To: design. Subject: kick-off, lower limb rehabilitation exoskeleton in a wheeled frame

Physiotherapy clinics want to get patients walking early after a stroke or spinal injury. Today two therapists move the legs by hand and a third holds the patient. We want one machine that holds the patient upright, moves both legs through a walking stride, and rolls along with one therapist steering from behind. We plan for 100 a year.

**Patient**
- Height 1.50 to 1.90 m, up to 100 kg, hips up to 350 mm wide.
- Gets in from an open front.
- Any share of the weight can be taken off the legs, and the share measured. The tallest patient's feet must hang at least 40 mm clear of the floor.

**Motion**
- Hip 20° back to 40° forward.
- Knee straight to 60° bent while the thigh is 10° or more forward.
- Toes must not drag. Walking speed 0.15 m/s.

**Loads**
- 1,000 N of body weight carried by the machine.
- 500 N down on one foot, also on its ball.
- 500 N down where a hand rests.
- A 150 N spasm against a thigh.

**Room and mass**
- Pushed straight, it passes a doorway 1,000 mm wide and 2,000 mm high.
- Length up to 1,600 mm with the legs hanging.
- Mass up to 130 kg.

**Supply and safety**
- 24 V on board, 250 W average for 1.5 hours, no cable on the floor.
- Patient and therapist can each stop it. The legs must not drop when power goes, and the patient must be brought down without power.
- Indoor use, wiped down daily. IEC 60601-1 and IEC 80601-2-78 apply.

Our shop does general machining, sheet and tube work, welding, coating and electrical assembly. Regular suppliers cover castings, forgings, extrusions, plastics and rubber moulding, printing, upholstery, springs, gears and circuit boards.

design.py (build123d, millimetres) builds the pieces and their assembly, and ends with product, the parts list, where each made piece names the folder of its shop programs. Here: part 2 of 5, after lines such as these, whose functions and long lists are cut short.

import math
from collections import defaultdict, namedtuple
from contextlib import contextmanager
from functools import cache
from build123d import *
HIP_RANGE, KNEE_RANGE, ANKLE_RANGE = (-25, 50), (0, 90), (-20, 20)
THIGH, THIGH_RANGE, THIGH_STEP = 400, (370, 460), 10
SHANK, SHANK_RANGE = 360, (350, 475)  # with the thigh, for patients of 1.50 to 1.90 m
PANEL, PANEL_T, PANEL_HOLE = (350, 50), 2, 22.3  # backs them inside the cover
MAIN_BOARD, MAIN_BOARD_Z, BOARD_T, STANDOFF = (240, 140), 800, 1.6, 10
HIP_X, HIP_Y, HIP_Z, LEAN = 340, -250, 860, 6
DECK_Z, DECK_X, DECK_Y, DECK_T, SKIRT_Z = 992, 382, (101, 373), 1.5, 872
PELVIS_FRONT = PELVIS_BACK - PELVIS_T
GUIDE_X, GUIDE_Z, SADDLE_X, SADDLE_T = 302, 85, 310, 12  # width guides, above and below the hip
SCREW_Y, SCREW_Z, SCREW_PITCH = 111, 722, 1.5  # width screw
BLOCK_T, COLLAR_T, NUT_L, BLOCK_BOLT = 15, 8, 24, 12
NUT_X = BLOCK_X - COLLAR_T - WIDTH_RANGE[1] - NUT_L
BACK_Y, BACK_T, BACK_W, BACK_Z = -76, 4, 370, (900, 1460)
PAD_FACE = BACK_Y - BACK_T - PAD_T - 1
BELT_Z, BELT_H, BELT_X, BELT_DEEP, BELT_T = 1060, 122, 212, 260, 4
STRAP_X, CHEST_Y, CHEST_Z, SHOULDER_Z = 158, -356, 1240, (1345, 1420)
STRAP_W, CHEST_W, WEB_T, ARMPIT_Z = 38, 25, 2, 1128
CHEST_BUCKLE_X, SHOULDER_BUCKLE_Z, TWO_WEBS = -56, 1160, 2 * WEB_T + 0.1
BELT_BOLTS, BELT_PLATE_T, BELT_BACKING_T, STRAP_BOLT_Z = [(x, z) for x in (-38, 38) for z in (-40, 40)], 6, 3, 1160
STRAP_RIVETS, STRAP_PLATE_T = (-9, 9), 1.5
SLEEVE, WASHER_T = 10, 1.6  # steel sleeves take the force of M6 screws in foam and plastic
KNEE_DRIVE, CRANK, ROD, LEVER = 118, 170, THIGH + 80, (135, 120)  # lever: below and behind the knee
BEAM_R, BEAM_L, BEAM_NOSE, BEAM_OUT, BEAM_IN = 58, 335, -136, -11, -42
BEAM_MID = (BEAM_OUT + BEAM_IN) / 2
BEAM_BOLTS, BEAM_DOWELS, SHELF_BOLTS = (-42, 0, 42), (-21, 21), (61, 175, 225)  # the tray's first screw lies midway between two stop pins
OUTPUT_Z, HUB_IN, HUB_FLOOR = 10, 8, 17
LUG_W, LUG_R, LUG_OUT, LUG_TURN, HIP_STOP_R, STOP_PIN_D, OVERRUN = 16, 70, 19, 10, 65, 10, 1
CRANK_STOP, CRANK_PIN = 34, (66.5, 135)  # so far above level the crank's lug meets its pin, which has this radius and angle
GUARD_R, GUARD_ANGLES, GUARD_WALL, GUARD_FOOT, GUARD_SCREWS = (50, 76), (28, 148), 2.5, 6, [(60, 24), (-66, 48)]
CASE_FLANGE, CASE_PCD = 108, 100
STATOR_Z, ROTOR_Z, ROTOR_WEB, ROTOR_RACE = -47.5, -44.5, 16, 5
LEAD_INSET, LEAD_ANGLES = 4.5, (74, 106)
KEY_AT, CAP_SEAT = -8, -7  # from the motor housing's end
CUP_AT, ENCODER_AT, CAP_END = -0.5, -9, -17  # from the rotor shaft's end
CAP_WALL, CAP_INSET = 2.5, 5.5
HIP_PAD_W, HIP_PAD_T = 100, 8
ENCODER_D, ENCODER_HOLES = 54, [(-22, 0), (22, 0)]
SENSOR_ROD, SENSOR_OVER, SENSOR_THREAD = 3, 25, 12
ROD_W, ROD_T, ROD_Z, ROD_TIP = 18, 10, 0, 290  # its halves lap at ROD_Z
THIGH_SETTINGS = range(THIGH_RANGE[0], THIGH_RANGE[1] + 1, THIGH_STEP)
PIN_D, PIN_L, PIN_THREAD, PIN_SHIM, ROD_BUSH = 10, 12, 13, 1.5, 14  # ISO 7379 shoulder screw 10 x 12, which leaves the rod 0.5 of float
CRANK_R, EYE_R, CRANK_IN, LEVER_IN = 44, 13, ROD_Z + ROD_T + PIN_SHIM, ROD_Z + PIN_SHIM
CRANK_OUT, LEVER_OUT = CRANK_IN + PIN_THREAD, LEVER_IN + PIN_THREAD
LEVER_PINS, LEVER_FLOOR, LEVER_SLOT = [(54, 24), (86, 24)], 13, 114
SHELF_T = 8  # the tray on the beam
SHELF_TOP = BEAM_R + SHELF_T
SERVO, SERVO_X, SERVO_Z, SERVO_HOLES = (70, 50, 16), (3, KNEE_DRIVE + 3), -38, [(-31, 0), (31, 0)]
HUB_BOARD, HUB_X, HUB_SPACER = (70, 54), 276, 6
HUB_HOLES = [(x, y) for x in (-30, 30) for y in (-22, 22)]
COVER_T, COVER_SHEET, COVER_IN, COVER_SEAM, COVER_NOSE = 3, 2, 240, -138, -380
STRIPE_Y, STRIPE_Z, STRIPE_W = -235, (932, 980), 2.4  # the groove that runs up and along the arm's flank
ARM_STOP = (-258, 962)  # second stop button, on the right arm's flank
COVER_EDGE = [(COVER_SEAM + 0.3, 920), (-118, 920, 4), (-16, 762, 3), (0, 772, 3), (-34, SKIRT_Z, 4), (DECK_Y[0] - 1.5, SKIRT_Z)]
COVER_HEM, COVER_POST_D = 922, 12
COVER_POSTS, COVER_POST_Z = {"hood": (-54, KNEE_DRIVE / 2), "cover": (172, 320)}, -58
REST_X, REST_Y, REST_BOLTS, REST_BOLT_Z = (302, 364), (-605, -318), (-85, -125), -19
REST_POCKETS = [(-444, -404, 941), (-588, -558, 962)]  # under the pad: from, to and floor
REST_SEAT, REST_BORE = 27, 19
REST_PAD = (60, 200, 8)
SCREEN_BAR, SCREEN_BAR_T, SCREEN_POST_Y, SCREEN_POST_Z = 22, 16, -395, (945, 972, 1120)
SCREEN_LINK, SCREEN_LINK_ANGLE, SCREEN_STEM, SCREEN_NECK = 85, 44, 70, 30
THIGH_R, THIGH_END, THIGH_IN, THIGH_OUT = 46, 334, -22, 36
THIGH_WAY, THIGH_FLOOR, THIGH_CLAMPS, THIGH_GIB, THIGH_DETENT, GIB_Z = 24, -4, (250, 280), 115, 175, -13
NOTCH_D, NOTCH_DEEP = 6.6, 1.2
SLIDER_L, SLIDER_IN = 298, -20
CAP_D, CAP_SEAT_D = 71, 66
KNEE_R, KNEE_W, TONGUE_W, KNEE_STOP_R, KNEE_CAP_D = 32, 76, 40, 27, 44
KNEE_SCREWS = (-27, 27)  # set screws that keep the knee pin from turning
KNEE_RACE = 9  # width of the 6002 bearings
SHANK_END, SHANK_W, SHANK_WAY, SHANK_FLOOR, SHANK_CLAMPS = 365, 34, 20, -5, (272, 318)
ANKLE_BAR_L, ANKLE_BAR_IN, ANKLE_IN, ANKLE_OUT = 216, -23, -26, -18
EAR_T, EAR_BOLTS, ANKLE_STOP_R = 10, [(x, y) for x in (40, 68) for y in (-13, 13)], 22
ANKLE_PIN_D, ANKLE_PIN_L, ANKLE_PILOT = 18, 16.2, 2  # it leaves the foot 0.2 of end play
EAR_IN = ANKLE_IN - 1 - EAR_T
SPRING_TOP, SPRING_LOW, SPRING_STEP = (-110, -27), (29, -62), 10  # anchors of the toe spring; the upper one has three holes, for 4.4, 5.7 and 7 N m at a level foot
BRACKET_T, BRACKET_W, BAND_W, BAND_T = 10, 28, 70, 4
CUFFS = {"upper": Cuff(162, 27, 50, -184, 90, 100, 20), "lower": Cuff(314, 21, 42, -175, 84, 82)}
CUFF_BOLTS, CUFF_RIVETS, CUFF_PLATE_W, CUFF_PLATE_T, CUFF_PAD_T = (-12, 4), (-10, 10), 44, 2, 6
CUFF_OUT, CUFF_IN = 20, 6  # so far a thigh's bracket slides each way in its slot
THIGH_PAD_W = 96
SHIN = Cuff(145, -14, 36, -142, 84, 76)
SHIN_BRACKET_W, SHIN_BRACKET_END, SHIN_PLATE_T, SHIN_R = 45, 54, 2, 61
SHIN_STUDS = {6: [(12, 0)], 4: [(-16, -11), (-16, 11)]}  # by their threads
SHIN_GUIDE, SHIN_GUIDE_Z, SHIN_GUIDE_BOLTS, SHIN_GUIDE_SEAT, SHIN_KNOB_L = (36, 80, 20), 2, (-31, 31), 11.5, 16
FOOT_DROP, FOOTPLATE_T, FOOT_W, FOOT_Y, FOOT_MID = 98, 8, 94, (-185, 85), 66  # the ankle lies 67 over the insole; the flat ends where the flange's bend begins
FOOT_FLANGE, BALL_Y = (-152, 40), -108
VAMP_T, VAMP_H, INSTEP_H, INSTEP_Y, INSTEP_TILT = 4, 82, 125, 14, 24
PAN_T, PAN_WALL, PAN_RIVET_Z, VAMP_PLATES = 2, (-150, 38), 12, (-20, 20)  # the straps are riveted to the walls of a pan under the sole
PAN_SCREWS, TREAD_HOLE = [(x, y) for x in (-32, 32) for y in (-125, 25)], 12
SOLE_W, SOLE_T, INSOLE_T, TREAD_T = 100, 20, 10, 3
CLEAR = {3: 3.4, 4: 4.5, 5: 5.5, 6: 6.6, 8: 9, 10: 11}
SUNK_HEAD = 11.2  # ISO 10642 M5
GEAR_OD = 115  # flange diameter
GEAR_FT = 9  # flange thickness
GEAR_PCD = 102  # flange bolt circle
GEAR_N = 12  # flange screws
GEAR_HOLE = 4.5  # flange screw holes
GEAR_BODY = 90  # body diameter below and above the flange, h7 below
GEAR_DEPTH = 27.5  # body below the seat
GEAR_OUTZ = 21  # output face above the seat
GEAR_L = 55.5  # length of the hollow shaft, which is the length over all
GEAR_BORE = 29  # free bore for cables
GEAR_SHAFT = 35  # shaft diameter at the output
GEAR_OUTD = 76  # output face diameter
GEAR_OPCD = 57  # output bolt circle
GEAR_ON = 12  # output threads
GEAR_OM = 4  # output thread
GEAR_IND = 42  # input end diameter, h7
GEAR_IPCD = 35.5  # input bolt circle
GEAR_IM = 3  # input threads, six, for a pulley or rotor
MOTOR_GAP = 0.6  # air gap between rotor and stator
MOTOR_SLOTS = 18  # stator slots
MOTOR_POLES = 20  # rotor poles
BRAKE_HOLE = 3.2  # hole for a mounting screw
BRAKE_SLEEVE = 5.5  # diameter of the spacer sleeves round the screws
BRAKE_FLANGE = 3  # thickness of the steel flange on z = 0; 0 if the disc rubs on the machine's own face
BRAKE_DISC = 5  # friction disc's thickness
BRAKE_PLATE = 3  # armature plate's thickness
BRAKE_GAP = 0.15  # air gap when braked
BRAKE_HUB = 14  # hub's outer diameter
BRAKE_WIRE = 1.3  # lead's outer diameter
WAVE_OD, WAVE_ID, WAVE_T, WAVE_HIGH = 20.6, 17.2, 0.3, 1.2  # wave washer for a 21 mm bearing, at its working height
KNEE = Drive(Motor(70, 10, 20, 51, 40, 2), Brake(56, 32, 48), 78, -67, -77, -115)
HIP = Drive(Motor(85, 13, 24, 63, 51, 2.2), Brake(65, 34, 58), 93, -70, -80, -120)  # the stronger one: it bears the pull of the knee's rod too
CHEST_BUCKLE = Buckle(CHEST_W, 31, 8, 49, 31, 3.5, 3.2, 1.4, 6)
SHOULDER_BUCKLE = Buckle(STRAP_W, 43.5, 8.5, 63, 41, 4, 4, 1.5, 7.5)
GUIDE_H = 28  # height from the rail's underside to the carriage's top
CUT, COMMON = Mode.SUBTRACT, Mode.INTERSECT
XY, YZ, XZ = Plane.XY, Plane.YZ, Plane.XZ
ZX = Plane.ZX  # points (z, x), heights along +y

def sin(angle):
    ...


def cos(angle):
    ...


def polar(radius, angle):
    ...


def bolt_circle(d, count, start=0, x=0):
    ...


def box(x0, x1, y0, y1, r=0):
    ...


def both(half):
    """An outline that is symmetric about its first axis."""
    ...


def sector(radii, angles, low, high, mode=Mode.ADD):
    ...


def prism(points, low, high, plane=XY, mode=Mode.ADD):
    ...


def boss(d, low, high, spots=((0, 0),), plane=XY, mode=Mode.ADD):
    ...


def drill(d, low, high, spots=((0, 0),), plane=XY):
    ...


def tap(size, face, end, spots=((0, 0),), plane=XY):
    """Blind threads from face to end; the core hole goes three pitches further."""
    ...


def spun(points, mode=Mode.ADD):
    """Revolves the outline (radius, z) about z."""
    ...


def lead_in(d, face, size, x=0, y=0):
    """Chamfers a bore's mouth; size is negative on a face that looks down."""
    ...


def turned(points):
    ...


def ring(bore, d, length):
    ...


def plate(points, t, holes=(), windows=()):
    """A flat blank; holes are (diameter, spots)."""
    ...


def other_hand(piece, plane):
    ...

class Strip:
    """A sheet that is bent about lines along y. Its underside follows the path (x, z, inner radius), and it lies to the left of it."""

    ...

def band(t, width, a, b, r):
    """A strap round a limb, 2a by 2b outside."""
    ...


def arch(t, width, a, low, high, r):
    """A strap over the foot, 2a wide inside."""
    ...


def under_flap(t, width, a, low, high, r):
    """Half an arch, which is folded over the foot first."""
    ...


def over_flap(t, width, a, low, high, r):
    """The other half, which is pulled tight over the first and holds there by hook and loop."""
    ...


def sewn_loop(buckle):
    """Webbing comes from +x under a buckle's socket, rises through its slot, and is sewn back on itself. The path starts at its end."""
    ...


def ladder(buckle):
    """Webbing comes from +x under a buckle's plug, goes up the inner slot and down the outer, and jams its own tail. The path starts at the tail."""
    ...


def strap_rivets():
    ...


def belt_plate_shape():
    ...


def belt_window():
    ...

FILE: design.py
def make_belt_backing():  # the belt is clamped between this and the belt plate
    return plate(belt_plate_shape(), BELT_BACKING_T, [(CLEAR[6], BELT_BOLTS)], [belt_window()])


def lumbar_pad_shape():
    return box(-82, 82, -58, 58, 14)


def make_lumbar_pad():
    return plate(lumbar_pad_shape(), REST_PAD[2])


def belt_flap_strip():
    return Strip(4, [(BELT_X - 20, -BELT_DEEP / 2 + 46), (134, -BELT_DEEP / 2, 120), (-78, -BELT_DEEP / 2)], 92, True)


def make_belt_flap():
    return belt_flap_strip().folded()


def shoulder_strap_strip():
    """From its buckle, where it is sewn back on itself, over the shoulder to the back plate's ear."""
    face, loop = BACK_Y - BACK_T, [(CHEST_Y - z, SHOULDER_BUCKLE_Z + x, *r) for x, z, *r in sewn_loop(SHOULDER_BUCKLE)]
    path = [*loop, (CHEST_Y, SHOULDER_Z[0], 120), (face, SHOULDER_Z[1], 10), (face, BACK_Z[1])]
    return Strip(WEB_T, path, STRAP_W, True).pierce(4.2, -1, 0, BACK_Z[0] + strap_rivets()[0][1], STRAP_RIVETS)


def side_strap_strip():
    """From the back pad under the arm to the buckle's ladder; a pull on the hanging tail tightens it."""
    front = [(CHEST_Y - z, SHOULDER_BUCKLE_Z - x, *r) for x, z, *r in [(170, 18), (37, 18, 4), (26, TWO_WEBS, 4), *ladder(SHOULDER_BUCKLE)]]
    path = [(PAD_FACE - WEB_T, STRAP_BOLT_Z + 18), (PAD_FACE - WEB_T, ARMPIT_Z, 10), (CHEST_Y, ARMPIT_Z, 8), *reversed(front)]
    return Strip(WEB_T, path, STRAP_W, True).pierce(CLEAR[6], 0, 0, STRAP_BOLT_Z)


def make_side_strap():
    return side_strap_strip().folded()


def make_strap_plate():
    return plate(box(-STRAP_W / 2, STRAP_W / 2, -8, 8, 3), STRAP_PLATE_T, [(4.2, [(x, 0) for x in STRAP_RIVETS])])


def make_shoulder_strap():
    return shoulder_strap_strip().folded()


def shoulder_pad_strip():
    end = PAD_FACE - 25
    z = SHOULDER_Z[0] + (SHOULDER_Z[1] - SHOULDER_Z[0]) * (end - CHEST_Y) / (BACK_Y - BACK_T - CHEST_Y)
    return Strip(4, [(end, z), (CHEST_Y, SHOULDER_Z[0], 116), (CHEST_Y, 1200)], 66, True)


def make_shoulder_pad():
    return shoulder_pad_strip().folded()


def chest_strap_strip():
    """From the left shoulder strap through the ladder of the buckle's plug."""
    return Strip(WEB_T, [(125, TWO_WEBS), *ladder(CHEST_BUCKLE), (STRAP_X + STRAP_W / 2 - CHEST_BUCKLE_X, 0)], CHEST_W, True)


def make_chest_strap():
    return chest_strap_strip().folded()


def chest_tab_strip():
    """From the right shoulder strap round the bar of the buckle's socket, and sewn back on itself."""
    return Strip(WEB_T, [*sewn_loop(CHEST_BUCKLE), (STRAP_X + STRAP_W / 2 + CHEST_BUCKLE_X, 0)], CHEST_W, True)


def make_chest_tab():
    return chest_tab_strip().folded()


def saddle_bolts():
    return [(x, z + y) for z in (-GUIDE_Z, GUIDE_Z) for x in (-13, 13) for y in (-13, 13)]


def beam_end(heights):
    """Points of the leaning beam's end, on the saddle."""
    return [(HIP_X - SADDLE_X + BEAM_MID * cos(LEAN) + w * sin(LEAN), w * cos(LEAN) - BEAM_MID * sin(LEAN)) for w in heights]


def nut_bolts():
    return [(NUT_X + NUT_L / 2 - SADDLE_X, SCREW_Z - HIP_Z + z) for z in (-BLOCK_BOLT, BLOCK_BOLT)]


def make_saddle():
    t = SADDLE_T / 2
    with BuildPart() as part:
        low, top = SCREW_Z - HIP_Z - 22, GUIDE_Z + 21
        prism([(-21, -top, 5), (12, low, 5), (32, low, 5), (32, -top, 5), (21, top, 5), (-21, top, 5)], -t, t)
        for d, spots in ((CLEAR[4], saddle_bolts()), (CLEAR[8], beam_end(BEAM_BOLTS)), (6.02, beam_end(BEAM_DOWELS)), (CLEAR[5], nut_bolts())):
            drill(d, -t, t, spots)
    return part.part


def make_width_nut():
    """z along the screw, y toward the saddle."""
    seat = SCREW_Y - PELVIS_FRONT + GUIDE_H
    with BuildPart() as part:
        prism(box(-18, 18, -10, seat, 2), 0, NUT_L)
        drill(10, 0, NUT_L)
        tap(5, seat, seat - 10, [(NUT_L / 2, -BLOCK_BOLT), (NUT_L / 2, BLOCK_BOLT)], ZX)
    return part.part


def make_screw_block():
    seat = PELVIS_FRONT - SCREW_Y
    with BuildPart() as part:
        prism(box(-18, 18, -11, seat, 2), 0, BLOCK_T)
        drill(11.02, 0, BLOCK_T)
        lead_in(11.02, 0, -0.5)
        tap(5, seat, seat - 12, [(BLOCK_T / 2, -BLOCK_BOLT), (BLOCK_T / 2, BLOCK_BOLT)], ZX)
    return part.part


def make_width_screw():
    """The collar bears on the block at z = 0; M10 to its left."""
    c, end = -COLLAR_T, BLOCK_T + 0.2
    return turned([(0, -85), (4, -85), (5, -84), (5, c - 4), (3.9, c - 4), (3.9, c), (8, c), (8, 0), (5.48, 0), (5.48, end), (3.99, end), (3.99, 34.5), (3.5, 35), (0, 35)])


def make_width_knob():
    with BuildPart() as part:
        spun([(4.01, 0), (10, 0), (10, 10), (17, 10), (18, 11), (18, 21), (17, 22), (4.01, 22)])
        drill(4, 0, 11, [(0, 5)], YZ)
    return part.part


# ======== Arms and drives ========
def lug_to_pin(radius):
    """The angle between a lug and the stop pin that it touches at that radius."""
    return math.degrees(math.asin((LUG_W + STOP_PIN_D) / 2 / radius))


def stop_pins():
    """The thigh's lug meets the first two, and the crank's lug the third, just beyond the controller's limits."""
    aside, (x, y) = OVERRUN + lug_to_pin(HIP_STOP_R), polar(*CRANK_PIN)
    return [*(polar(HIP_STOP_R, 90 + LUG_TURN - limit + way * aside) for limit, way in zip(HIP_RANGE, (1, -1))), (KNEE_DRIVE + x, y)]


@cache
def make_left_drive_beam():
    with BuildPart() as part:
        prism([(-BEAM_R, -BEAM_R, BEAM_R), (BEAM_L, -BEAM_R), (BEAM_L, BEAM_R), (BEAM_NOSE, BEAM_R), (BEAM_NOSE, 48, 4), (-BEAM_R, 32, 12)], BEAM_IN, BEAM_OUT)  # the nose carries the armrest
        prism(box(KNEE_DRIVE + BEAM_R, 306, -39, 39, 12), BEAM_IN, BEAM_OUT - 3, mode=CUT)
        for x in (0, KNEE_DRIVE):
            drill(GEAR_BODY + 0.02, BEAM_IN, BEAM_OUT, [(x, 0)])  # H7 for the size 25 strain wave unit
            lead_in(GEAR_BODY + 0.02, BEAM_OUT, 0.6, x)
            lead_in(GEAR_BODY + 0.02, BEAM_IN, -0.6, x)
            tap(4, BEAM_OUT, BEAM_OUT - 13, bolt_circle(GEAR_PCD, GEAR_N, 0, x))
            tap(3, BEAM_IN, BEAM_IN + 9, bolt_circle(CASE_PCD, 4, 45, x))
        drill(STOP_PIN_D - 0.01, BEAM_IN, BEAM_OUT, stop_pins())
        tap(4, BEAM_OUT, BEAM_OUT - 13, GUARD_SCREWS)
        drill(6, 20, BEAM_R, [(REST_BOLT_Z, x) for x in REST_BOLTS], ZX)
        tap(8, BEAM_L, BEAM_L - 20, [(y, BEAM_MID) for y in BEAM_BOLTS], YZ)
        drill(5.99, BEAM_L - 14, BEAM_L, [(y, BEAM_MID) for y in BEAM_DOWELS], YZ)
        drill(5.8, BEAM_L - 16, BEAM_L, [(y, BEAM_MID) for y in BEAM_DOWELS], YZ)
        tap(6, BEAM_R, BEAM_R - 14, [(BEAM_MID, x) for x in SHELF_BOLTS], ZX)
    return part.part


def make_right_drive_beam():
    return other_hand(make_left_drive_beam(), XZ)


@cache
def make_left_hip_guard():  # shuts in the thigh's lug and its stop pins, and roofs the crank's
    (inner, outer), (first, last), flange = GUARD_R, GUARD_ANGLES, GEAR_OD / 2 + 1
    with BuildPart() as part:
        sector(GUARD_R, GUARD_ANGLES, BEAM_OUT, LUG_OUT + 1 + GUARD_WALL)
        sector((flange + 1, outer - 6.5), (first - 6, first), BEAM_OUT, BEAM_OUT + GUARD_FOOT)
        boss(9, BEAM_OUT, BEAM_OUT + GUARD_FOOT, GUARD_SCREWS[:1])
        prism([polar(outer - 4, first), (80, 36, 4), (100, 50, 4), (100, 74, 4), polar(outer - 4, 75)], LUG_OUT + 1, LUG_OUT + 1 + GUARD_WALL)
        sector((outer - 1, outer + 11), (last - 9, last), BEAM_OUT, BEAM_OUT + GUARD_FOOT)
        sector((inner - 1, outer - GUARD_WALL), (first + 3, last - 3), BEAM_OUT, LUG_OUT + 1, CUT)
        drill(2 * flange, BEAM_OUT, BEAM_OUT + GEAR_FT + 5)
        drill(CLEAR[4], BEAM_OUT, BEAM_OUT + GUARD_FOOT, GUARD_SCREWS)
    return part.part


def make_right_hip_guard():
    return other_hand(make_left_hip_guard(), XZ)


def hip_pad_shape():
    w = HIP_PAD_W / 2
    return box(-w, w, -w, w, 40)


def make_hip_pad():
    return plate(hip_pad_shape(), HIP_PAD_T)


def lead_holes(drive):
    return [polar(drive.motor.od / 2 - LEAD_INSET, angle) for angle in LEAD_ANGLES]


def cap_screws(drive):
    return bolt_circle(drive.case_d - 2 * CAP_INSET, 3, 30)


def make_motor_housing(drive=KNEE):
    motor, brake, d, floor, end, _ = drive
    spigot, seat, room, shoulder = GEAR_BODY / 2 - 0.01, motor.od / 2 + 0.025, motor.od / 2 - 1.4, STATOR_Z - motor.stack
    mouth, flange, washer = BEAM_IN + 2.5, BEAM_IN - 5, floor - ROTOR_RACE - WAVE_HIGH
    with BuildPart() as part:
        spun([(8.5, end), (d / 2 - 0.5, end), (d / 2, end + 0.5), (d / 2, flange), (CASE_FLANGE / 2, flange), (CASE_FLANGE / 2, BEAM_IN),
              (spigot, BEAM_IN), (spigot, mouth - 0.5), (spigot - 0.5, mouth), (seat + 0.5, mouth), (seat, mouth - 0.5), (seat, shoulder), (room, shoulder), (room, floor),
              (11, floor), (10.51, floor - 0.5), (10.51, washer), (8.5, washer)])  # H7: the 6801 bearing floats in it, against a wave washer
        drill(CLEAR[3], flange, BEAM_IN, bolt_circle(CASE_PCD, 4, 45))
        drill(3, end, floor, bolt_circle(brake.pcd, 3, 30))
        tap(3, end, end + 6, cap_screws(drive))
        drill(5.5, end, floor, lead_holes(drive))
    return part.part


def make_hip_motor_housing():
    return make_motor_housing(HIP)


def keyway(drive):  # for a DIN 6885 key 2 x 2 x 8
    return box(drive.end + KEY_AT - 4, drive.end + KEY_AT + 4, -1, 1, 1)


def make_rotor_shaft(drive=KNEE):
    cup, seat, collar = GEAR_IND / 2 + 0.01, drive.motor.bore / 2 - 0.015, drive.motor.bore / 2 + 3
    top, web, floor, end = ROTOR_Z + 3, ROTOR_Z - ROTOR_WEB, drive.floor, drive.shaft_end
    with BuildPart() as part:
        spun([(1.8, end + 3), (2.25, end + 3), (2.25, end),  # seat of the sensor rod's bush
              (3.5, end), (3.99, end + 0.5), (3.99, floor - 6), (5.5, floor - 6), (6.005, floor - 5.5), (6.005, floor), (7.2, floor),
              (7.2, web), (seat - 0.3, web), (seat, web + 0.3), (seat, STATOR_Z + 2), (collar, STATOR_Z + 2), (collar, top), (cup + 0.5, top), (cup, top - 0.5), (cup, ROTOR_Z), (1.8, ROTOR_Z)])
        drill(3.2, web, ROTOR_Z, bolt_circle(GEAR_IPCD, 6))
        drill(9, web, ROTOR_Z, bolt_circle(30, 6, 30))  # they lighten the web
        prism(keyway(drive), -5, -2.8, ZX, CUT)
    return part.part


def make_hip_rotor_shaft():
    return make_rotor_shaft(HIP)


def sensor_length(drive):
    return SENSOR_OVER - drive.shaft_end


def make_sensor_rod(drive=KNEE):
    """Screwed into the link and locked by a nut; it draws out through the rotor shaft with its magnet."""
    r, length = SENSOR_ROD / 2, sensor_length(drive)
    return turned([(0, 0), (r - 0.3, 0), (r, 0.3), (r, length - 0.3), (r - 0.3, length), (0, length)])


def make_hip_sensor_rod():
    return make_sensor_rod(HIP)


def make_magnet_cup():
    return turned([(1.525, 0), (4, 0), (4.5, 0.5), (4.5, 6), (3.025, 6), (3.025, 3.5), (1.525, 3.5)])


def make_drive_cap(drive=KNEE):
    r, end, encoder, screws = drive.case_d / 2, drive.shaft_end + CAP_END, drive.shaft_end + ENCODER_AT, cap_screws(drive)
    floor = end + CAP_WALL
    with BuildPart() as part:
        spun([(0, end), (r, end, 4), (r, drive.end), (r - CAP_WALL, drive.end), (r - CAP_WALL, floor, 1.5), (0, floor)])
        boss(9.4, floor - 0.5, drive.end, screws)
        boss(6, floor, encoder - BOARD_T, ENCODER_HOLES)
        drill(CLEAR[3], end, drive.end, screws)
        drill(6.4, end, drive.end + CAP_SEAT, screws)
        drill(1.7, end + 1, encoder, ENCODER_HOLES)
        prism(box(encoder - 2, drive.end + 10, -14, 14, 4), 25, r + 1, ZX, CUT)  # the leads leave here
    return part.part


def make_hip_drive_cap():
    return make_drive_cap(HIP)


def output_seat(top):
    """Pilot and screw holes for a reducer's output, and the thread for the sensor rod."""
    drill(GEAR_OUTD + 0.04, HUB_IN - 1, OUTPUT_Z)
    lead_in(GEAR_OUTD + 0.04, HUB_IN, -0.5)
    drill(GEAR_SHAFT + 6, OUTPUT_Z, OUTPUT_Z + 2)
    drill(CAP_SEAT_D, HUB_FLOOR, top)
    lead_in(CAP_SEAT_D, top, 0.5)
    drill(CLEAR[4], OUTPUT_Z, HUB_FLOOR, bolt_circle(GEAR_OPCD, GEAR_ON))
    drill(SENSOR_ROD, OUTPUT_Z, HUB_FLOOR)


@cache
def make_left_crank():
    taper = math.degrees(math.asin((CRANK_R - EYE_R) / CRANK))
    flare = (1 + sin(taper)) / cos(taper)
    with BuildPart() as part:
        prism(both([(-CRANK_R, CRANK_R * flare, CRANK_R), (CRANK + EYE_R, EYE_R / flare, EYE_R)]), HUB_IN, CRANK_OUT)
        prism(box(CRANK_R, CRANK + 20, -50, 50), HUB_IN, CRANK_IN, mode=CUT)
        prism(both([(46, 26, 6), (CRANK - 20, 9, 6)]), CRANK_OUT - 6, CRANK_OUT, mode=CUT)
        prism(both([(LUG_R, LUG_W / 2, 2), (CRANK_R + 1, LUG_W / 2, 6), (CRANK_R - 6, 21)]), HUB_IN, LUG_OUT, XY.rotated((0, 0, CRANK_PIN[1] - lug_to_pin(CRANK_PIN[0]) - CRANK_STOP)))
        output_seat(CRANK_OUT)
        drill(8, CRANK_IN, CRANK_OUT, [(CRANK, 0)])
    return part.part


def make_right_crank():
    return other_hand(make_left_crank(), XZ)


def make_rod_half():
    """The thread in each half's tip takes a screw through one of the other half's holes: one hole for each click of the thigh."""
    t = ROD_T / 2
    with BuildPart() as part:
        prism(both([(-EYE_R, EYE_R, EYE_R), (12, EYE_R, 20), (28, ROD_W / 2, 20), (ROD_TIP + 8, ROD_W / 2, 6)]), -t, t)
        drill(ROD_BUSH - 0.02, -t, t)
        lead_in(ROD_BUSH - 0.02, t, 0.5)
        lead_in(ROD_BUSH - 0.02, -t, -0.5)
        drill(5.1, -t, t, [(ROD - THIGH + length - ROD_TIP, 0) for length in THIGH_SETTINGS])
        drill(5, -t, t, [(ROD_TIP, 0)])
    return part.part


def make_knee_lever():
    """Stands in the shank's slot on two dowels; the origin is on the knee's axis."""
    (x, y), t, low = LEVER, PIN_THREAD / 2, LEVER_FLOOR + 0.5
    with BuildPart() as part:
        prism([(43, low, 3), (97, low, 3), (x + 20, y + EYE_R, 12), (x - 6, y + EYE_R, 12), (43, 38, 10)], -t, t)
        prism([(64, 45, 7), (100, 45, 7), (x + 6, y + 10, 7)], -t, t, mode=CUT)
        drill(8.01, -t, t, LEVER_PINS)
        drill(8, -t, t, [LEVER])
    return part.part


def make_drive_tray():
    """x backward, y inward."""
    t = SHELF_T / 2
    with BuildPart() as part:
        prism([(-165, -4, 8), (-76, -4, 4), (-72, -BEAM_OUT, 4), (BEAM_L - 6, -BEAM_OUT, 3), (BEAM_L - 6, 67, 3), (-60, 67, 3), (-74, 40, 6), (-165, 40, 8)], -t, t)
        drill(CLEAR[6], -t, t, [(x, -BEAM_MID) for x in SHELF_BOLTS])
        drill(CLEAR[6], -t, t, [(x, -REST_BOLT_Z) for x in REST_BOLTS])
        prism(box(HUB_X - 22, HUB_X + 22, 19, 59, 9), -t, t, mode=CUT)
        drill(4.6, -t, t, [(x, -COVER_POST_Z) for posts in COVER_POSTS.values() for x in posts])
        drill(3, -t, t, [(at + x, y - SERVO_Z) for at in SERVO_X for x, y in SERVO_HOLES] + [(HUB_X + x, y - SERVO_Z) for x, y in HUB_HOLES])
    return part.part


# The covers and armrests are built square to the frame; this is the top of the tray, which leans with the leg.
SHELF = Plane((HIP_X + SHELF_TOP * sin(LEAN), HIP_Y, HIP_Z + SHELF_TOP * cos(LEAN)), (0, 1, 0), (sin(LEAN), 0, cos(LEAN)))


@cache
def arm_body(wall):
    """The arm hood's outside, or with a wall the room in it."""
    a, b, front, rear = REST_X[0] - 4 + wall, REST_X[1] + 4 - wall, COVER_NOSE - 30, DECK_Y[0] + 30
    inner, outer = COVER_IN + wall, DECK_X - wall
    with BuildPart() as part:
        prism([(a, front), (b, front), (b, -365, 60), (outer, -290, 120), (outer, rear), (inner, rear), (inner, -292 + wall / 2, 40), (a, -358 + wall / 2, 30)], 740, DECK_Z - wall)
        fillet([e for e in part.edges().group_by(Axis.Z)[-1] if front + 1 < e.center().Y < rear - 1], 7.5 - wall)
    return part.part


@cache
def make_left_arm_hood():
    posts, rear = [(x, -COVER_POST_Z) for x in COVER_POSTS["hood"]], COVER_SEAM - 0.3
    with BuildPart() as part:
        add(arm_body(0))
        add(arm_body(COVER_T), mode=CUT)
        boss(11, 0, cover_post_length(COVER_T / 2), posts, SHELF)
        drill(3.3, 0, 16, posts, SHELF)
        prism([(COVER_NOSE, DECK_Z), (COVER_NOSE, 978, 8), (-312, 920, 10), (rear, 920), (rear, DECK_Z)], 0, 500, YZ, COMMON)
        prism(box(0, 330, -500, 500), 700, COVER_HEM, mode=CUT)
        (low, high), y, w = STRIPE_Z, STRIPE_Y, STRIPE_W
        prism([(y, low), (y + w, low), (y + w, high - w), (0, high - w), (0, high), (y, high, w)], DECK_X - 1, DECK_X, YZ, CUT)
    return part.part


def make_right_arm_hood():
    with BuildPart() as part:
        mirror(make_left_arm_hood(), YZ)
        drill(PANEL_HOLE, -DECK_X, 10 - DECK_X, [ARM_STOP], YZ)
    return part.part


def arm_cover_strip():
    strip = Strip(COVER_SHEET, [(DECK_X, 750), (DECK_X, DECK_Z, 6), (COVER_IN, DECK_Z, 6), (COVER_IN, COVER_HEM)])
    feed = HIP_Y + HUB_X  # the feed cables' notch
    inner = [(COVER_EDGE[-1][0], COVER_HEM), (feed + 34, COVER_HEM, 3), (feed + 34, 962, 10), (feed - 34, 962, 10), (feed - 34, COVER_HEM, 3), (COVER_EDGE[0][0], COVER_HEM)]
    strip.edge = [(strip.along(leg, 0, z), y, *r) for leg, edge in ((0, COVER_EDGE), (2, inner)) for y, z, *r in edge]
    return strip


def make_left_arm_cover():
    with BuildPart() as part:
        add(arm_cover_strip().folded())
        prism(box(COVER_SEAM, DECK_Y[0], STRIPE_Z[1] - STRIPE_W, STRIPE_Z[1]), DECK_X - 0.3, DECK_X, YZ, CUT)
    return part.part


def make_right_arm_cover():
    return other_hand(make_left_arm_cover(), XZ)


def cover_post_length(skin):
    return (DECK_Z - skin - SHELF.from_local_coords((0, -COVER_POST_Z)).Z) / cos(LEAN)


def make_cover_post():
    """Stands on the leaning tray, and is mitred to the cover's level top."""
    length, rise = cover_post_length(COVER_SHEET), COVER_POST_D * sin(LEAN) / cos(LEAN)
    with BuildPart() as part:
        boss(COVER_POST_D, 0, length + 5)
        prism([(-COVER_POST_D, length - rise), (COVER_POST_D, length + rise), (0, length + 50)], -COVER_POST_D, COVER_POST_D, XZ, CUT)
        tap(4, 0, 12)
    return part.part


@cache
def make_left_armrest():
    front, rear, step = *REST_Y, COVER_NOSE - 0.6
    bolts = [(x, -REST_BOLT_Z) for x in REST_BOLTS]
    with BuildPart() as part:
        prism([(front, DECK_Z, 4), (front, 978, 10), (front + 30, 936, 12), (-440, 936, 20), (-420, 915), (rear, 915), (rear, DECK_Z)], *REST_X, YZ)
        prism([(-552, 979, 8), (-540, 950, 8), (-462, 950, 8), (-450, 979, 8)], *REST_X, YZ, CUT)  # the fingers go through here
        fillet([e for e in part.edges() if min(abs(e.center().X - x) for x in REST_X) < 0.1 and e.center().Z > 916 and e.center().Y < rear - 1], 3)
        prism(box(step, 0, DECK_Z - COVER_T - 2, DECK_Z + 1), 0, 500, YZ, CUT)
        prism(box(-300, 0, -100, 100), -40, 0, SHELF, CUT)
        for a, b, low in REST_POCKETS:
            prism(box(REST_X[0] + 6, REST_X[1] - 6, a, b, 9), low, DECK_Z, mode=CUT)
        drill(SLEEVE + 0.1, 0, 80, bolts, SHELF)
        drill(REST_BORE, REST_SEAT, 80, bolts, SHELF)
        drill(SLEEVE + 0.1, *REST_X, [(SCREEN_POST_Y, z) for z in SCREEN_POST_Z[:2]], YZ)  # the screen fits either side
    return part.part


def make_right_armrest():
    return other_hand(make_left_armrest(), YZ)


def arm_pad_shape():
    return box(-REST_PAD[0] / 2, REST_PAD[0] / 2, 0, REST_PAD[1], 8)


def make_arm_pad():
    return plate(arm_pad_shape(), REST_PAD[2])


def screen_bar(length, threads, clear):
    r, t = SCREEN_BAR / 2, SCREEN_BAR_T / 2
    with BuildPart() as part:
        prism(box(-r, length + r, -r, r, r), -t, t)
        fillet(part.edges().group_by(Axis.Z)[0] + part.edges().group_by(Axis.Z)[-1], 3)
        drill(6, -t, t, [(x, 0) for x in threads])
        if clear:
            drill(CLEAR[6], -t, t, [(x, 0) for x in clear])
    return part.part


def make_screen_post():
    return screen_bar(SCREEN_POST_Z[2] - SCREEN_POST_Z[0], [z - SCREEN_POST_Z[0] for z in SCREEN_POST_Z], [])


def make_screen_link():
    return screen_bar(SCREEN_LINK, [], [0, SCREEN_LINK])


# ======== Legs ========
def skin_edges(part, end):
    """The edges between a link's flanks and its outline, but for those of its cut end."""
    walls = [f for f in part.faces() if abs(f.normal_at().Z) < 1e-4]
    rim = [e for f in walls if f.center().X < end - 0.01 for e in f.edges()]
    return [e for e in rim if abs(e.tangent_at(0.5).Z) < 0.9]

@cache
def make_left_thigh():
    free, back = BEAM_R + 3, HIP_RANGE[0] - OVERRUN
    touch = polar(free, back)
    with BuildPart() as part:
        prism(both([(-THIGH_R, THIGH_R, THIGH_R), (22, THIGH_R, 120), (112, 32, 400), (THIGH_END, 22)]), THIGH_IN, THIGH_OUT)
        prism([(-60, THIGH_OUT), (62, THIGH_OUT, 400), (THIGH_END + 10, 16), (THIGH_END + 10, 50), (-60, 50)], -60, 60, XZ, CUT)
        rim = skin_edges(part.part, THIGH_END)
        fillet([e for e in rim if e.center().Z > 0], 10)
        drill(2 * free, THIGH_IN, HUB_IN)  # room for the beam's nose, and for its underside at full extension
        prism([touch, (touch[0] - 90 * sin(back), touch[1] + 90 * cos(back)), (0, free), (0, 0)], THIGH_IN, HUB_IN, mode=CUT)
        prism(both([(-LUG_R, LUG_W / 2, 2), (-47, LUG_W / 2, 6.5), (-41.3, 20)]), HUB_IN, LUG_OUT, XY.rotated((0, 0, LUG_TURN)))
        output_seat(THIGH_OUT)
        prism(box(40, THIGH_END, -THIGH_WAY / 2, THIGH_WAY / 2), THIGH_IN, THIGH_FLOOR, mode=CUT)
        prism(box(66, 236, -9, 9, 9), THIGH_FLOOR, 18, mode=CUT)  # lightens it
        tap(6, THIGH_FLOOR, THIGH_FLOOR + 16, [(x, 0) for x in THIGH_CLAMPS])
        drill(8, -50, -THIGH_WAY / 2, [(GIB_Z, THIGH_GIB), (GIB_Z, THIGH_DETENT)], ZX)
        for cuff in CUFFS.values():
            prism(box(cuff.down - BRACKET_W / 2 - 0.2, cuff.down + BRACKET_W / 2 + 0.2, cuff.seat, 50), THIGH_IN, THIGH_OUT, mode=CUT)
            drill(6, THIGH_WAY / 2, cuff.seat, [(CUFF_BOLTS[0], cuff.down)], ZX)
            tap(6, cuff.seat, cuff.seat - 11, [(CUFF_BOLTS[1], cuff.down)], ZX)
        for x in (62, 84, 106):  # two rows of shallow slots under the hip cap
            for y in (-10, 10):
                prism(box(x - 8, x + 8, y - 3.5, y + 3.5, 3.5), 30, THIGH_OUT, mode=CUT)
    return part.part


def make_right_thigh():
    return other_hand(make_left_thigh(), XZ)


def make_hip_cap():
    """Its short, thin skirt is 0.08 tight in the thigh. Its rim stands 1.2 off all round, so that a blade prises it out to reach the hub's screws."""
    r = CAP_SEAT_D / 2 + 0.04
    return turned([(0, 1.5), (r - 0.9, 1.5), (r - 0.9, -4), (r - 0.4, -4), (r, -3.6), (r, 0), (r + 1, 0), (r + 1, 1.2), (CAP_D / 2, 1.2), (CAP_D / 2, 2.5), (CAP_D / 2 - 1, 3.5), (0, 3.5)])


def setting_slot(clamps, lengths):
    """The slot whose ends meet the two clamp screws at the longest and the shortest setting."""
    return box(clamps[0] - lengths[1] - 3, clamps[1] - lengths[0] + 3, -3.3, 3.3, 3.3)


@cache
def make_left_thigh_slider():
    """The origin is on the knee's axis."""
    t, r, w = TONGUE_W / 2, KNEE_R - 1, THIGH_WAY / 2 - 0.05
    with BuildPart() as part:
        prism(both([(-SLIDER_L, w, 3), (-31, w, 4.5), (-21, r, 18), (r, r, r)]), SLIDER_IN, t)
        prism(box(-SLIDER_L, THIGH_END - THIGH_RANGE[0] + 1, -40, 40), THIGH_FLOOR, t, mode=CUT)
        drill(NOTCH_D, SLIDER_IN, t, [(THIGH_DETENT - length, NOTCH_DEEP - NOTCH_D / 2 - w) for length in THIGH_SETTINGS])
        prism([(40, -3), (20, -3, 4.5), (20, 20, 18), (-3, 20, 4.5), (-3, 40), (40, 40)], -t, t, mode=CUT)  # the stop pin runs here from straight to square
        prism(setting_slot(THIGH_CLAMPS, THIGH_RANGE), SLIDER_IN, t, mode=CUT)
        drill(28, -t, t)
        for face in (-t, t):
            drill(31.99, face, face - math.copysign(KNEE_RACE, face))  # seats of the 6002 bearings
            lead_in(31.99, face, math.copysign(0.5, face))
    return part.part


def make_right_thigh_slider():
    return other_hand(make_left_thigh_slider(), XZ)


def shin_seat():
    return [SHIN.down + way * (SHIN_GUIDE[1] / 2 + 0.2) for way in (-1, 1)]


@cache
def make_left_shank():
    w, r, gap = KNEE_W / 2, KNEE_R, TONGUE_W / 2 + 1
    with BuildPart() as part:
        prism([(-r, -r, r), (28, -r, 100), (105, -17, 300), (185, -16, 300), (270, -23, 300), (SHANK_END, -23), (SHANK_END, 23), (270, 23, 300), (185, 16, 300),
               (125, 22, 90), (74, 53, 15), (14, r, 20), (-r, r, r)], -w, w)
        prism(both([(-40, w), (82, w, 80), (138, SHANK_W / 2, 100), (SHANK_END + 10, SHANK_W / 2)]), -80, 80, XZ, COMMON)
        fillet(skin_edges(part.part, SHANK_END), 5)
        prism(box(-60, 42, -gap, gap, 8.5), -80, 80, XZ, CUT)  # the fork
        prism(box(0, LEVER_SLOT, LEVER_IN - 0.05, LEVER_OUT + 0.05, 6.5), -80, -LEVER_FLOOR, XZ, CUT)  # for the knee lever
        prism(box(SHANK_RANGE[0] - ANKLE_BAR_L - 8, SHANK_END + 20, -SHANK_WAY / 2, SHANK_WAY / 2, 6), -w, SHANK_FLOOR, mode=CUT)
        for pocket in ([(50, -20, 6), (104, -10, 6), (104, 9, 6), (50, 9, 6)], box(188, 262, -7, 7, 7), box(282, 308, -7, 7, 7), box(328, 358, -7, 7, 7)):  # lighten it
            prism(pocket, -w, 12, mode=CUT)
        tap(6, SHANK_FLOOR, SHANK_FLOOR + 14, [(c, 0) for c in SHANK_CLAMPS])
        drill(15.02, -w, w)
        lead_in(15.02, w, 0.5)
        drill(7.99, -w, w, LEVER_PINS)
        drill(6, -r, 0, [(z, 0) for z in KNEE_SCREWS], ZX)
        drill(5.99, -w, w, [(KNEE_STOP_R, 0)])
        prism(box(*shin_seat(), -40, SHIN.seat), -w, w, mode=CUT)
        tap(8, SHIN.seat, SHIN.seat + 16, [(SHIN_GUIDE_Z, SHIN.down + x) for x in SHIN_GUIDE_BOLTS], ZX)
    return part.part


def make_right_shank():
    return other_hand(make_left_shank(), XZ)


def make_knee_pin():
    r = KNEE_CAP_D / 2
    with BuildPart() as part:
        spun([(0, 0.5 - KNEE_W), (6.8, 0.5 - KNEE_W), (7.495, 1.5 - KNEE_W), (7.495, 0), (r, 0), (r, 2.5), (r - 1.5, 4), (0, 4)])
        tap(6, 0.5 - KNEE_W, 14.5 - KNEE_W)
    return part.part


def make_knee_cap():
    r = KNEE_CAP_D / 2
    return turned([(3.3, 0), (r, 0), (r, 2.5), (r - 1.5, 4), (3.3, 4)])


def make_knee_spacer():
    return ring(15.2, 19, TONGUE_W - 2 * KNEE_RACE)


@cache
def make_left_ankle_slider():
    """The origin is on the ankle's axis."""
    w, (x, y) = SHANK_WAY / 2 - 0.05, SPRING_TOP
    with BuildPart() as part:
        prism(box(-ANKLE_BAR_L, 30, -w, w, 4), ANKLE_BAR_IN, SHANK_FLOOR)
        tip = x - SPRING_STEP - 7
        horn = [(-25, -7, 4.5), (tip - 5, -7), (tip - 5, -w), (tip, -w, 4.5), (tip, y - 7, 7), (x + SPRING_STEP + 4, y - 7, 10), (-62, -21, 30)]
        prism([(34, 21, 18), (-20, 21, 5), (-20, w, 4.5), (-25, w), *horn, (34, -21, 18)], ANKLE_IN, ANKLE_OUT)
        prism(setting_slot(SHANK_CLAMPS, SHANK_RANGE), ANKLE_IN, SHANK_FLOOR, mode=CUT)
        drill(8, ANKLE_IN, SHANK_FLOOR)
        drill(ANKLE_PIN_D, ANKLE_IN, ANKLE_IN + ANKLE_PILOT)
        drill(7.99, ANKLE_IN, SHANK_FLOOR, [(ANKLE_STOP_R, 0)])
        drill(5, ANKLE_IN, ANKLE_OUT, [(x + k * SPRING_STEP, y) for k in (-1, 0, 1)])
    return part.part


def make_right_ankle_slider():
    return other_hand(make_left_ankle_slider(), XZ)


def make_ankle_pin():
    """A hollow journal that an M8 screw clamps on the slider's face, z = 0."""
    r, head = ANKLE_PIN_D / 2 - 0.02, ANKLE_PIN_L - 4
    return turned([(4.5, -ANKLE_PILOT), (r - 0.3, -ANKLE_PILOT), (r, 0.3 - ANKLE_PILOT), (r, head), (14, head), (14, ANKLE_PIN_L - 1), (13, ANKLE_PIN_L), (4.5, ANKLE_PIN_L)])


def make_ankle_ear():
    swing = ANKLE_RANGE[1] - math.degrees(0.2 / ANKLE_STOP_R)
    with BuildPart() as part:
        prism(both([(-21, 21, 21), (EAR_BOLTS[-1][0] + 12, 21, 5)]), 0, EAR_T)
        drill(20, 0, EAR_T)  # H7 for two flanged bushes 18 x 20
        lead_in(20, EAR_T, 0.5)
        lead_in(20, 0, -0.5)
        drill(6, 0, EAR_T, EAR_BOLTS)
        with BuildSketch():
            SlotArc(Edge.make_three_point_arc(*(polar(ANKLE_STOP_R, a) for a in (-swing, 0, swing))), 8.4)
        extrude(amount=EAR_T, mode=CUT)
    return part.part


def foot_shape(w, inset=0):
    """Corners (across, along) of a sole."""
    toe, heel = FOOT_Y[0] + inset, FOOT_Y[1] - inset
    return [(w / 2, heel, 42), (-w / 2, heel, 42), (-w / 2, toe, 30), (w / 2, toe, 30)]


# The underside of the footplate, under the middle of the sole.
UNDERFOOT = Plane((EAR_IN - FOOT_MID * cos(LEAN), 0, -FOOT_DROP - FOOT_MID * sin(LEAN)), (cos(LEAN), 0, sin(LEAN)), (-sin(LEAN), 0, cos(LEAN)))


def footplate_strip():
    """x outward and z up in the leg's plane; the plate lies level, and its flange leans with the leg."""
    reach, (down, y) = FOOT_MID + FOOT_W / 2, SPRING_LOW
    strip = Strip(FOOTPLATE_T, [(EAR_IN - reach * cos(LEAN), -FOOT_DROP - reach * sin(LEAN)), (EAR_IN, -FOOT_DROP, 12), (EAR_IN, 7.5 - down)])
    root, (toe, heel) = FOOT_W, FOOT_FLANGE
    lip, top = (strip.along(1, 0, z) for z in (24 - FOOT_DROP, -28))
    strip.edge = [(x + FOOT_W / 2, along, r) for x, along, r in foot_shape(FOOT_W)] + [
        (root, toe), (lip, toe, 4), (strip.length, y - 6, 8), (strip.length, y + 5, 8), (top, y + 15, 8), (top, 24, 8), (lip, heel, 4), (root, heel)]
    for down, y in EAR_BOLTS:
        strip.pierce(CLEAR[6], 1, 0, -down, [y])
    return strip


@cache
def make_left_footplate():
    with BuildPart() as part:
        add(footplate_strip().folded())
        drill(5, EAR_IN - FOOTPLATE_T, EAR_IN, [(SPRING_LOW[1], -SPRING_LOW[0])], YZ)
        with Locations(UNDERFOOT.location * Rot(0, 180, 0)), Locations(*PAN_SCREWS):
            CounterSinkHole(CLEAR[5] / 2, SUNK_HEAD / 2, FOOTPLATE_T, 90)
    return part.part


def make_right_footplate():
    return other_hand(make_left_footplate(), XZ)


def make_tread():
    return plate(foot_shape(FOOT_W), TREAD_T, [(TREAD_HOLE, PAN_SCREWS)])


def foot_strap_plates():
    return [*(BALL_Y + y for y in VAMP_PLATES), INSTEP_Y]


def sole_pan_strip():
    w, (front, rear) = SOLE_W / 2, PAN_WALL
    strip = Strip(PAN_T, [(-w, SOLE_T), (-w, 0, PAN_T), (w, 0, PAN_T), (w, SOLE_T)])
    (a, b, *_), end = strip.legs[1], strip.length
    corners = [(end / 2 + x, y, r) for x, y, r in foot_shape(b - a - 2, 4)]
    strip.edge = [*corners[:2], (a + 1, rear), (0, rear, 4), (0, front, 4), (a + 1, front), *corners[2:], (b - 1, front), (end, front, 4), (end, rear, 4), (b - 1, rear)]
    strip.windows = [box(end / 2 - 22, end / 2 + 22, *span, 10) for span in ((-160, -60), (-40, 60))]
    for leg in (0, 2):
        strip.pierce(4.2, leg, 0, PAN_RIVET_Z, [y + pitch for y in foot_strap_plates() for pitch in STRAP_RIVETS])
    for x, y in PAN_SCREWS:
        strip.pierce(6.4, 1, x, 0, [y])
    return strip


def make_sole_pan():
    return sole_pan_strip().folded()


def make_sole():
    """Cut back for the pan's walls, rivets and nuts."""
    (front, rear), w, corners = PAN_WALL, SOLE_W / 2, foot_shape(SOLE_W, 4)
    notch = [(w, front - 0.5), (w - 5, front - 0.5), (w - 5, rear + 0.5), (w, rear + 0.5)]
    return plate([*corners[:2], *((-x, y) for x, y in reversed(notch)), *corners[2:], *notch], SOLE_T - PAN_T, [(14, PAN_SCREWS)])


def make_insole():
    return plate(foot_shape(SOLE_W, 6), INSOLE_T)


def vamp_strip(high=VAMP_H):
    return under_flap(VAMP_T, 84, SOLE_W / 2, 4, high, 38).pierce(4.2, 0, 0, PAN_RIVET_Z, [y + pitch for y in VAMP_PLATES for pitch in STRAP_RIVETS])


def make_vamp():
    return vamp_strip().folded()


def vamp_flap_strip():
    return vamp_strip(VAMP_H + VAMP_T)


def make_vamp_flap():
    return vamp_flap_strip().folded()


def toe_strap_strip():
    """Sewn to the vamp's upper flap, it draws the vamp shut and holds on the lower one by hook and loop."""
    return arch(3, 32, SOLE_W / 2 + VAMP_T, 22, VAMP_H + 2 * VAMP_T, 42)


def make_toe_strap():
    return toe_strap_strip().folded()


def instep_half(flap, leg):
    """It leans forward about its row of rivets, at z = 0, and its end is cut level with the sole."""
    strip, w = flap(VAMP_T, 44, SOLE_W / 2, -21, INSTEP_H, 42), 22
    for y, z in (polar(pitch, -INSTEP_TILT) for pitch in STRAP_RIVETS):
        strip.pierce(4.2, leg, 0, z, [y])
    free = 0 if leg else strip.length
    strip.edge = [*((strip.along(leg, 0, (4 - PAN_RIVET_Z - y * sin(INSTEP_TILT)) / cos(INSTEP_TILT)), y, 2) for y in (-w, w)), (free, w, 4), (free, -w, 4)]
    return strip


def instep_strap_strip():
    return instep_half(under_flap, 0)


def make_instep_strap():
    return instep_strap_strip().folded()


def instep_flap_strip():
    return instep_half(over_flap, 2)


def make_instep_flap():
    return instep_flap_strip().folded()


def heel_strap_strip():
    return arch(3, 38, SOLE_W / 2 + VAMP_T, 0, 104, 48)


def make_heel_strap():
    return heel_strap_strip().folded()


# Cuffs: x outward, z backward, y along the link.
def thigh_band(cuff):
    strip = band(BAND_T, BAND_W, cuff.wide, cuff.deep, cuff_radius(cuff))
    for x in CUFF_RIVETS:
        strip.pierce(4.2, 2, x, 0, sorted({-cuff.drop, cuff.drop}))  # for either leg
    return strip


def cuff_radius(cuff):
    return cuff.wide - 22


def cuff_bracket(cuff):
    """Lies behind the band, follows it round by 50 degrees, and runs on to its seat on the thigh."""
    r = cuff_radius(cuff)
    corner = cuff.centre + cuff.wide - r + r * sin(25) / cos(25)
    strip = Strip(BRACKET_T, [(cuff.centre - 22, cuff.deep), (corner, cuff.deep, r), (corner + (cuff.deep - cuff.seat) * cos(50) / sin(50), cuff.seat, 3 * BRACKET_T), (cuff.tail, cuff.seat)], BRACKET_W)
    for x in CUFF_RIVETS:
        strip.pierce(4.2, 0, cuff.centre + x, 0)
    inner, outer = (strip.along(2, z, 0) for z in CUFF_BOLTS)
    strip.windows = [box(inner - CUFF_OUT - 3.5, outer + CUFF_IN + 3.5, -3.7, 3.7, 3.7)]
    return strip


def make_cuff_plate():  # the band is clamped between this and its bracket
    return plate(box(-CUFF_PLATE_W / 2, CUFF_PLATE_W / 2, 1 - BAND_W / 2, BAND_W / 2 - 1, 5), CUFF_PLATE_T, [(4.2, [(x, k * CUFFS["upper"].drop) for x in CUFF_RIVETS for k in (-1, 0, 1)])])


def cuff_pad_shape():
    return box(-CUFF_PLATE_W / 2 - 8, CUFF_PLATE_W / 2 + 8, -BAND_W / 2, BAND_W / 2, 8)


def make_cuff_pad():
    return plate(cuff_pad_shape(), CUFF_PAD_T)


def upper_band_strip():
    return thigh_band(CUFFS["upper"])


def make_upper_band():
    return upper_band_strip().folded()


def lower_band_strip():
    return thigh_band(CUFFS["lower"])


def make_lower_band():
    return lower_band_strip().folded()


def thigh_pad_strip():
    """A broad tongue that lines the lower band, from the inner side of the thigh to the strap loop."""
    cuff = CUFFS["lower"]
    x, z = BAND_T - cuff.wide, 2 * BAND_T + 0.5 - cuff.deep
    strip = Strip(BAND_T, [(x, 15), (x, z, cuff_radius(cuff) - 2 * BAND_T), (-5, z)], THIGH_PAD_W, True)
    strip.edge = box(0, strip.length, -THIGH_PAD_W / 2, THIGH_PAD_W / 2, 12)
    return strip


def make_thigh_pad():
    return thigh_pad_strip().folded()


def upper_bracket_strip():
    return cuff_bracket(CUFFS["upper"])


def make_upper_bracket():
    return upper_bracket_strip().folded()


def lower_bracket_strip():
    return cuff_bracket(CUFFS["lower"])


def make_lower_bracket():
    return lower_bracket_strip().folded()


def stud_holes(strip, leg, centre, sizes):
    for size, spots in SHIN_STUDS.items():
        for x, y in spots:
            strip.pierce(sizes.get(size, size), leg, centre + x, 0, [y])
    return strip


def shin_bracket_strip():
    """Unbroken from the shank to the cuff: the knee's 110 N m press on it with 760 N, which bend it with 130 MPa."""
    t, w, end = BRACKET_T, SHIN_BRACKET_W / 2, SHIN_BRACKET_END / 2
    strip = Strip(t, [(SHIN.tail, SHIN.seat), (-42, SHIN.seat, 3 * t), (-88, -SHIN.deep, 48), (SHIN.centre - 28, -SHIN.deep)])
    flare = strip.legs[2][0] + 2
    strip.edge = both([(0, w, 5), (flare + 2, w, 10), (flare + 16, end, 10), (strip.length, end, 12)])
    return stud_holes(strip, 2, SHIN.centre, CLEAR)


def make_shin_bracket():
    return shin_bracket_strip().folded()


def make_shin_guide():
    """Bridges the shin bracket and passes its moment to the shank by two M8 screws. The star knob in its roof only keeps the bracket from sliding."""
    (x, y, z), w, bolts = SHIN_GUIDE, SHIN_BRACKET_W / 2 + 0.2, [(0, b) for b in SHIN_GUIDE_BOLTS]
    with BuildPart() as part:
        prism(box(-x / 2, x / 2, -y / 2, y / 2, 12), 0, z)
        prism(box(-x, x, -w, w), 0, BRACKET_T + 0.3, mode=CUT)
        drill(CLEAR[8], 0, z, bolts)
        drill(14, SHIN_GUIDE_SEAT, z, bolts)
        drill(6, 0, z)
    return part.part


def calf_strap_strip():
    return stud_holes(band(BAND_T, BAND_W, SHIN.wide, SHIN.deep, SHIN_R), 2, 0, CLEAR)


def make_calf_strap():
    return calf_strap_strip().folded()


def shin_layer(t, width, under, wrap, rolled):
    """A shell that lies so far inside the calf strap's face and wraps the shin by that angle each way."""
    r, z = SHIN_R - under - 6, under - SHIN.deep
    reach = r * sin(wrap / 2) / cos(wrap / 2)
    x, (dx, dz) = SHIN.wide - SHIN_R + reach, polar(reach + 14, wrap)
    strip = Strip(t, [(-x - dx, z + dz), (-x, z, r - t), (x, z, r - t), (x + dx, z + dz)], width, rolled)
    strip.edge = box(0, strip.length, -width / 2, width / 2, 13)
    return strip


def shin_plate_strip():
    """Its self-clinching studs lie flush on the patient's side, under the whole pad."""
    return stud_holes(shin_layer(SHIN_PLATE_T, 128, BAND_T, 50, False), 1, 0, {})


def make_shin_plate():
    return shin_plate_strip().folded()


def shin_pad_strip():
    return shin_layer(8, 178, BAND_T + SHIN_PLATE_T, 72, True)


def make_shin_pad():
    return shin_pad_strip().folded()


# ======== Bought units ========
def make_gear_housing():
    up = (Align.CENTER, Align.CENTER, Align.MIN)
    with BuildPart() as case:
        with Locations((0, 0, -GEAR_DEPTH)):
            Cylinder(GEAR_BODY / 2, GEAR_DEPTH + GEAR_OUTZ - 3, align=up)
        chamfer(case.edges().filter_by(GeomType.CIRCLE), 0.8)
        Cylinder(GEAR_OD / 2, GEAR_FT, align=up)
        with Locations((0, 0, GEAR_FT)):
            with PolarLocations(GEAR_PCD / 2, GEAR_N):
                Hole(GEAR_HOLE / 2, GEAR_FT)
        with BuildSketch(Plane.XY.offset(0.2 * GEAR_DEPTH - GEAR_DEPTH)):  # joint of the input cover
            Circle(GEAR_BODY / 2 + 1)
            Circle(GEAR_BODY / 2 - 0.4, mode=Mode.SUBTRACT)
        extrude(amount=0.5, mode=Mode.SUBTRACT)
        with Locations((0, 0, -GEAR_DEPTH)):
            with PolarLocations(0.43 * GEAR_BODY, 6, start_angle=30):  # sunk screws of the cover
                Cylinder(0.035 * GEAR_BODY, 4, mode=Mode.SUBTRACT)
        with Locations((0, 0, 2)):  # the output turns in here, on its rollers
            Cylinder(GEAR_OUTD / 2 + 0.45, GEAR_OUTZ, align=up, mode=Mode.SUBTRACT)
        Hole(GEAR_SHAFT / 2 + 0.45)
    return case.part


def make_gear_output():
    with BuildPart() as disc:
        with Locations((0, 0, 2.3)):
            Cylinder(GEAR_OUTD / 2, GEAR_OUTZ - 2.3, align=(Align.CENTER, Align.CENTER, Align.MIN))
        chamfer(disc.edges().filter_by(GeomType.CIRCLE), 0.5)
        with Locations((0, 0, GEAR_OUTZ)):
            with PolarLocations(GEAR_OPCD / 2, GEAR_ON):
                Hole(GEAR_OM / 2, 1.5 * GEAR_OM)
            Cylinder(GEAR_SHAFT / 2 + 2.5, 2, mode=Mode.SUBTRACT)  # seat of the shaft's seal
        Hole(GEAR_SHAFT / 2 + 0.45)
    return disc.part


def make_gear_input_shaft():
    low, up = GEAR_OUTZ + 1 - GEAR_L, (Align.CENTER, Align.CENTER, Align.MIN)
    with BuildPart() as shaft:
        with Locations((0, 0, low)):
            Cylinder(GEAR_SHAFT / 2, GEAR_L, align=up)
            Cylinder(GEAR_IND / 2, -GEAR_DEPTH - 0.4 - low, align=up)
        with Locations((0, 0, low)):
            with PolarLocations(GEAR_IPCD / 2, 6):
                Cylinder(GEAR_IM / 2, 9, mode=Mode.SUBTRACT)
        Hole(GEAR_BORE / 2)
        chamfer(shaft.faces().sort_by(Axis.Z)[-1].edges(), 0.5)
    return shaft.part


def make_motor_stack(motor):
    with BuildPart() as stack:
        with Locations((0, 0, motor.stack / 2)):
            Cylinder(motor.od / 2, motor.stack)
            Cylinder(motor.gap_d / 2, motor.stack, mode=Mode.SUBTRACT)
        with Locations((0, 0, motor.stack / 2)):
            with PolarLocations(motor.gap_d / 2, MOTOR_SLOTS):
                Box(2.4, 1.2, motor.stack, mode=Mode.SUBTRACT)  # slot mouths between the teeth
    return stack.part


def make_motor_windings(motor):
    tall = (motor.length - motor.stack) / 2
    outer, inner = motor.od / 2 - motor.rim, motor.gap_d / 2 + 1.3
    with BuildPart() as windings:
        for z in (-tall / 2, motor.stack + tall / 2):
            with Locations((0, 0, z)):
                Cylinder(outer, tall)
                Cylinder(inner, tall, mode=Mode.SUBTRACT)
        ends = windings.edges().filter_by(GeomType.CIRCLE).group_by(Axis.Z)
        chamfer(ends[0] + ends[-1], tall * 0.3)
        for z in (-tall, motor.stack + tall):
            with Locations((0, 0, z)):
                with PolarLocations((outer + inner) / 2, MOTOR_SLOTS):
                    Box(outer - inner + 2, 0.5 + motor.od / 150, tall * 1.5, mode=Mode.SUBTRACT)  # between the coils
    return windings.part


def make_motor_rotor(motor):
    outer = motor.gap_d / 2 - MOTOR_GAP
    with BuildPart() as rotor:
        with Locations((0, 0, motor.stack / 2)):
            Cylinder(outer, motor.stack + 4)  # the magnets stand 2 mm out at each end
            Cylinder(motor.bore / 2, motor.stack + 4, mode=Mode.SUBTRACT)
            with PolarLocations(outer, MOTOR_POLES):
                Box((outer - motor.bore / 2) * 1.1, 0.5, motor.stack + 4, mode=Mode.SUBTRACT)  # between the magnets
    return rotor.part


def brake_helper(brake, d, low, high):
    """Upright round bars where the three screws pass."""
    with BuildPart() as bars:
        with Locations(*[(brake.pcd / 2 * math.cos(math.radians(a)), brake.pcd / 2 * math.sin(math.radians(a)), (low + high) / 2) for a in (90, 210, 330)]):
            Cylinder(d / 2, high - low)
    return bars.part


def make_brake_body(brake):
    low = BRAKE_FLANGE + BRAKE_DISC + BRAKE_PLATE + BRAKE_GAP
    with BuildPart() as body:
        with Locations((0, 0, (low + brake.length) / 2)):
            Cylinder(brake.od / 2, brake.length - low)
        chamfer(body.edges().group_by(Axis.Z)[-1], 0.01 * brake.od)
        with Locations((0, 0, brake.length)):
            Cylinder(brake.pcd * 0.36, 1.6, mode=Mode.SUBTRACT)  # shallow recess on the back
        add(brake_helper(brake, BRAKE_SLEEVE, 0, low + 1))
        if BRAKE_FLANGE:
            with Locations((0, 0, BRAKE_FLANGE / 2)):
                Cylinder(brake.od / 2, BRAKE_FLANGE)
        with Locations((0, 0, brake.length / 2)):
            Cylinder(BRAKE_HUB / 2 + 0.5, brake.length, mode=Mode.SUBTRACT)
        add(brake_helper(brake, BRAKE_HOLE, 0, brake.length), mode=Mode.SUBTRACT)
        with Locations((0, -brake.od / 2, low + 0.3 * (brake.length - low))):
            Box(2 * BRAKE_WIRE + 1, 6, BRAKE_WIRE + 1, mode=Mode.SUBTRACT)  # where the leads come out
    return body.part


def make_brake_plate(brake):
    low = BRAKE_FLANGE + BRAKE_DISC
    with BuildPart() as plate:
        with Locations((0, 0, low + BRAKE_PLATE / 2)):
            Cylinder(brake.od / 2 - 0.5, BRAKE_PLATE)
            Cylinder(BRAKE_HUB / 2 + 0.5, BRAKE_PLATE, mode=Mode.SUBTRACT)
        add(brake_helper(brake, BRAKE_SLEEVE + 0.4, low, low + BRAKE_PLATE), mode=Mode.SUBTRACT)  # it slides on the sleeves
    return plate.part
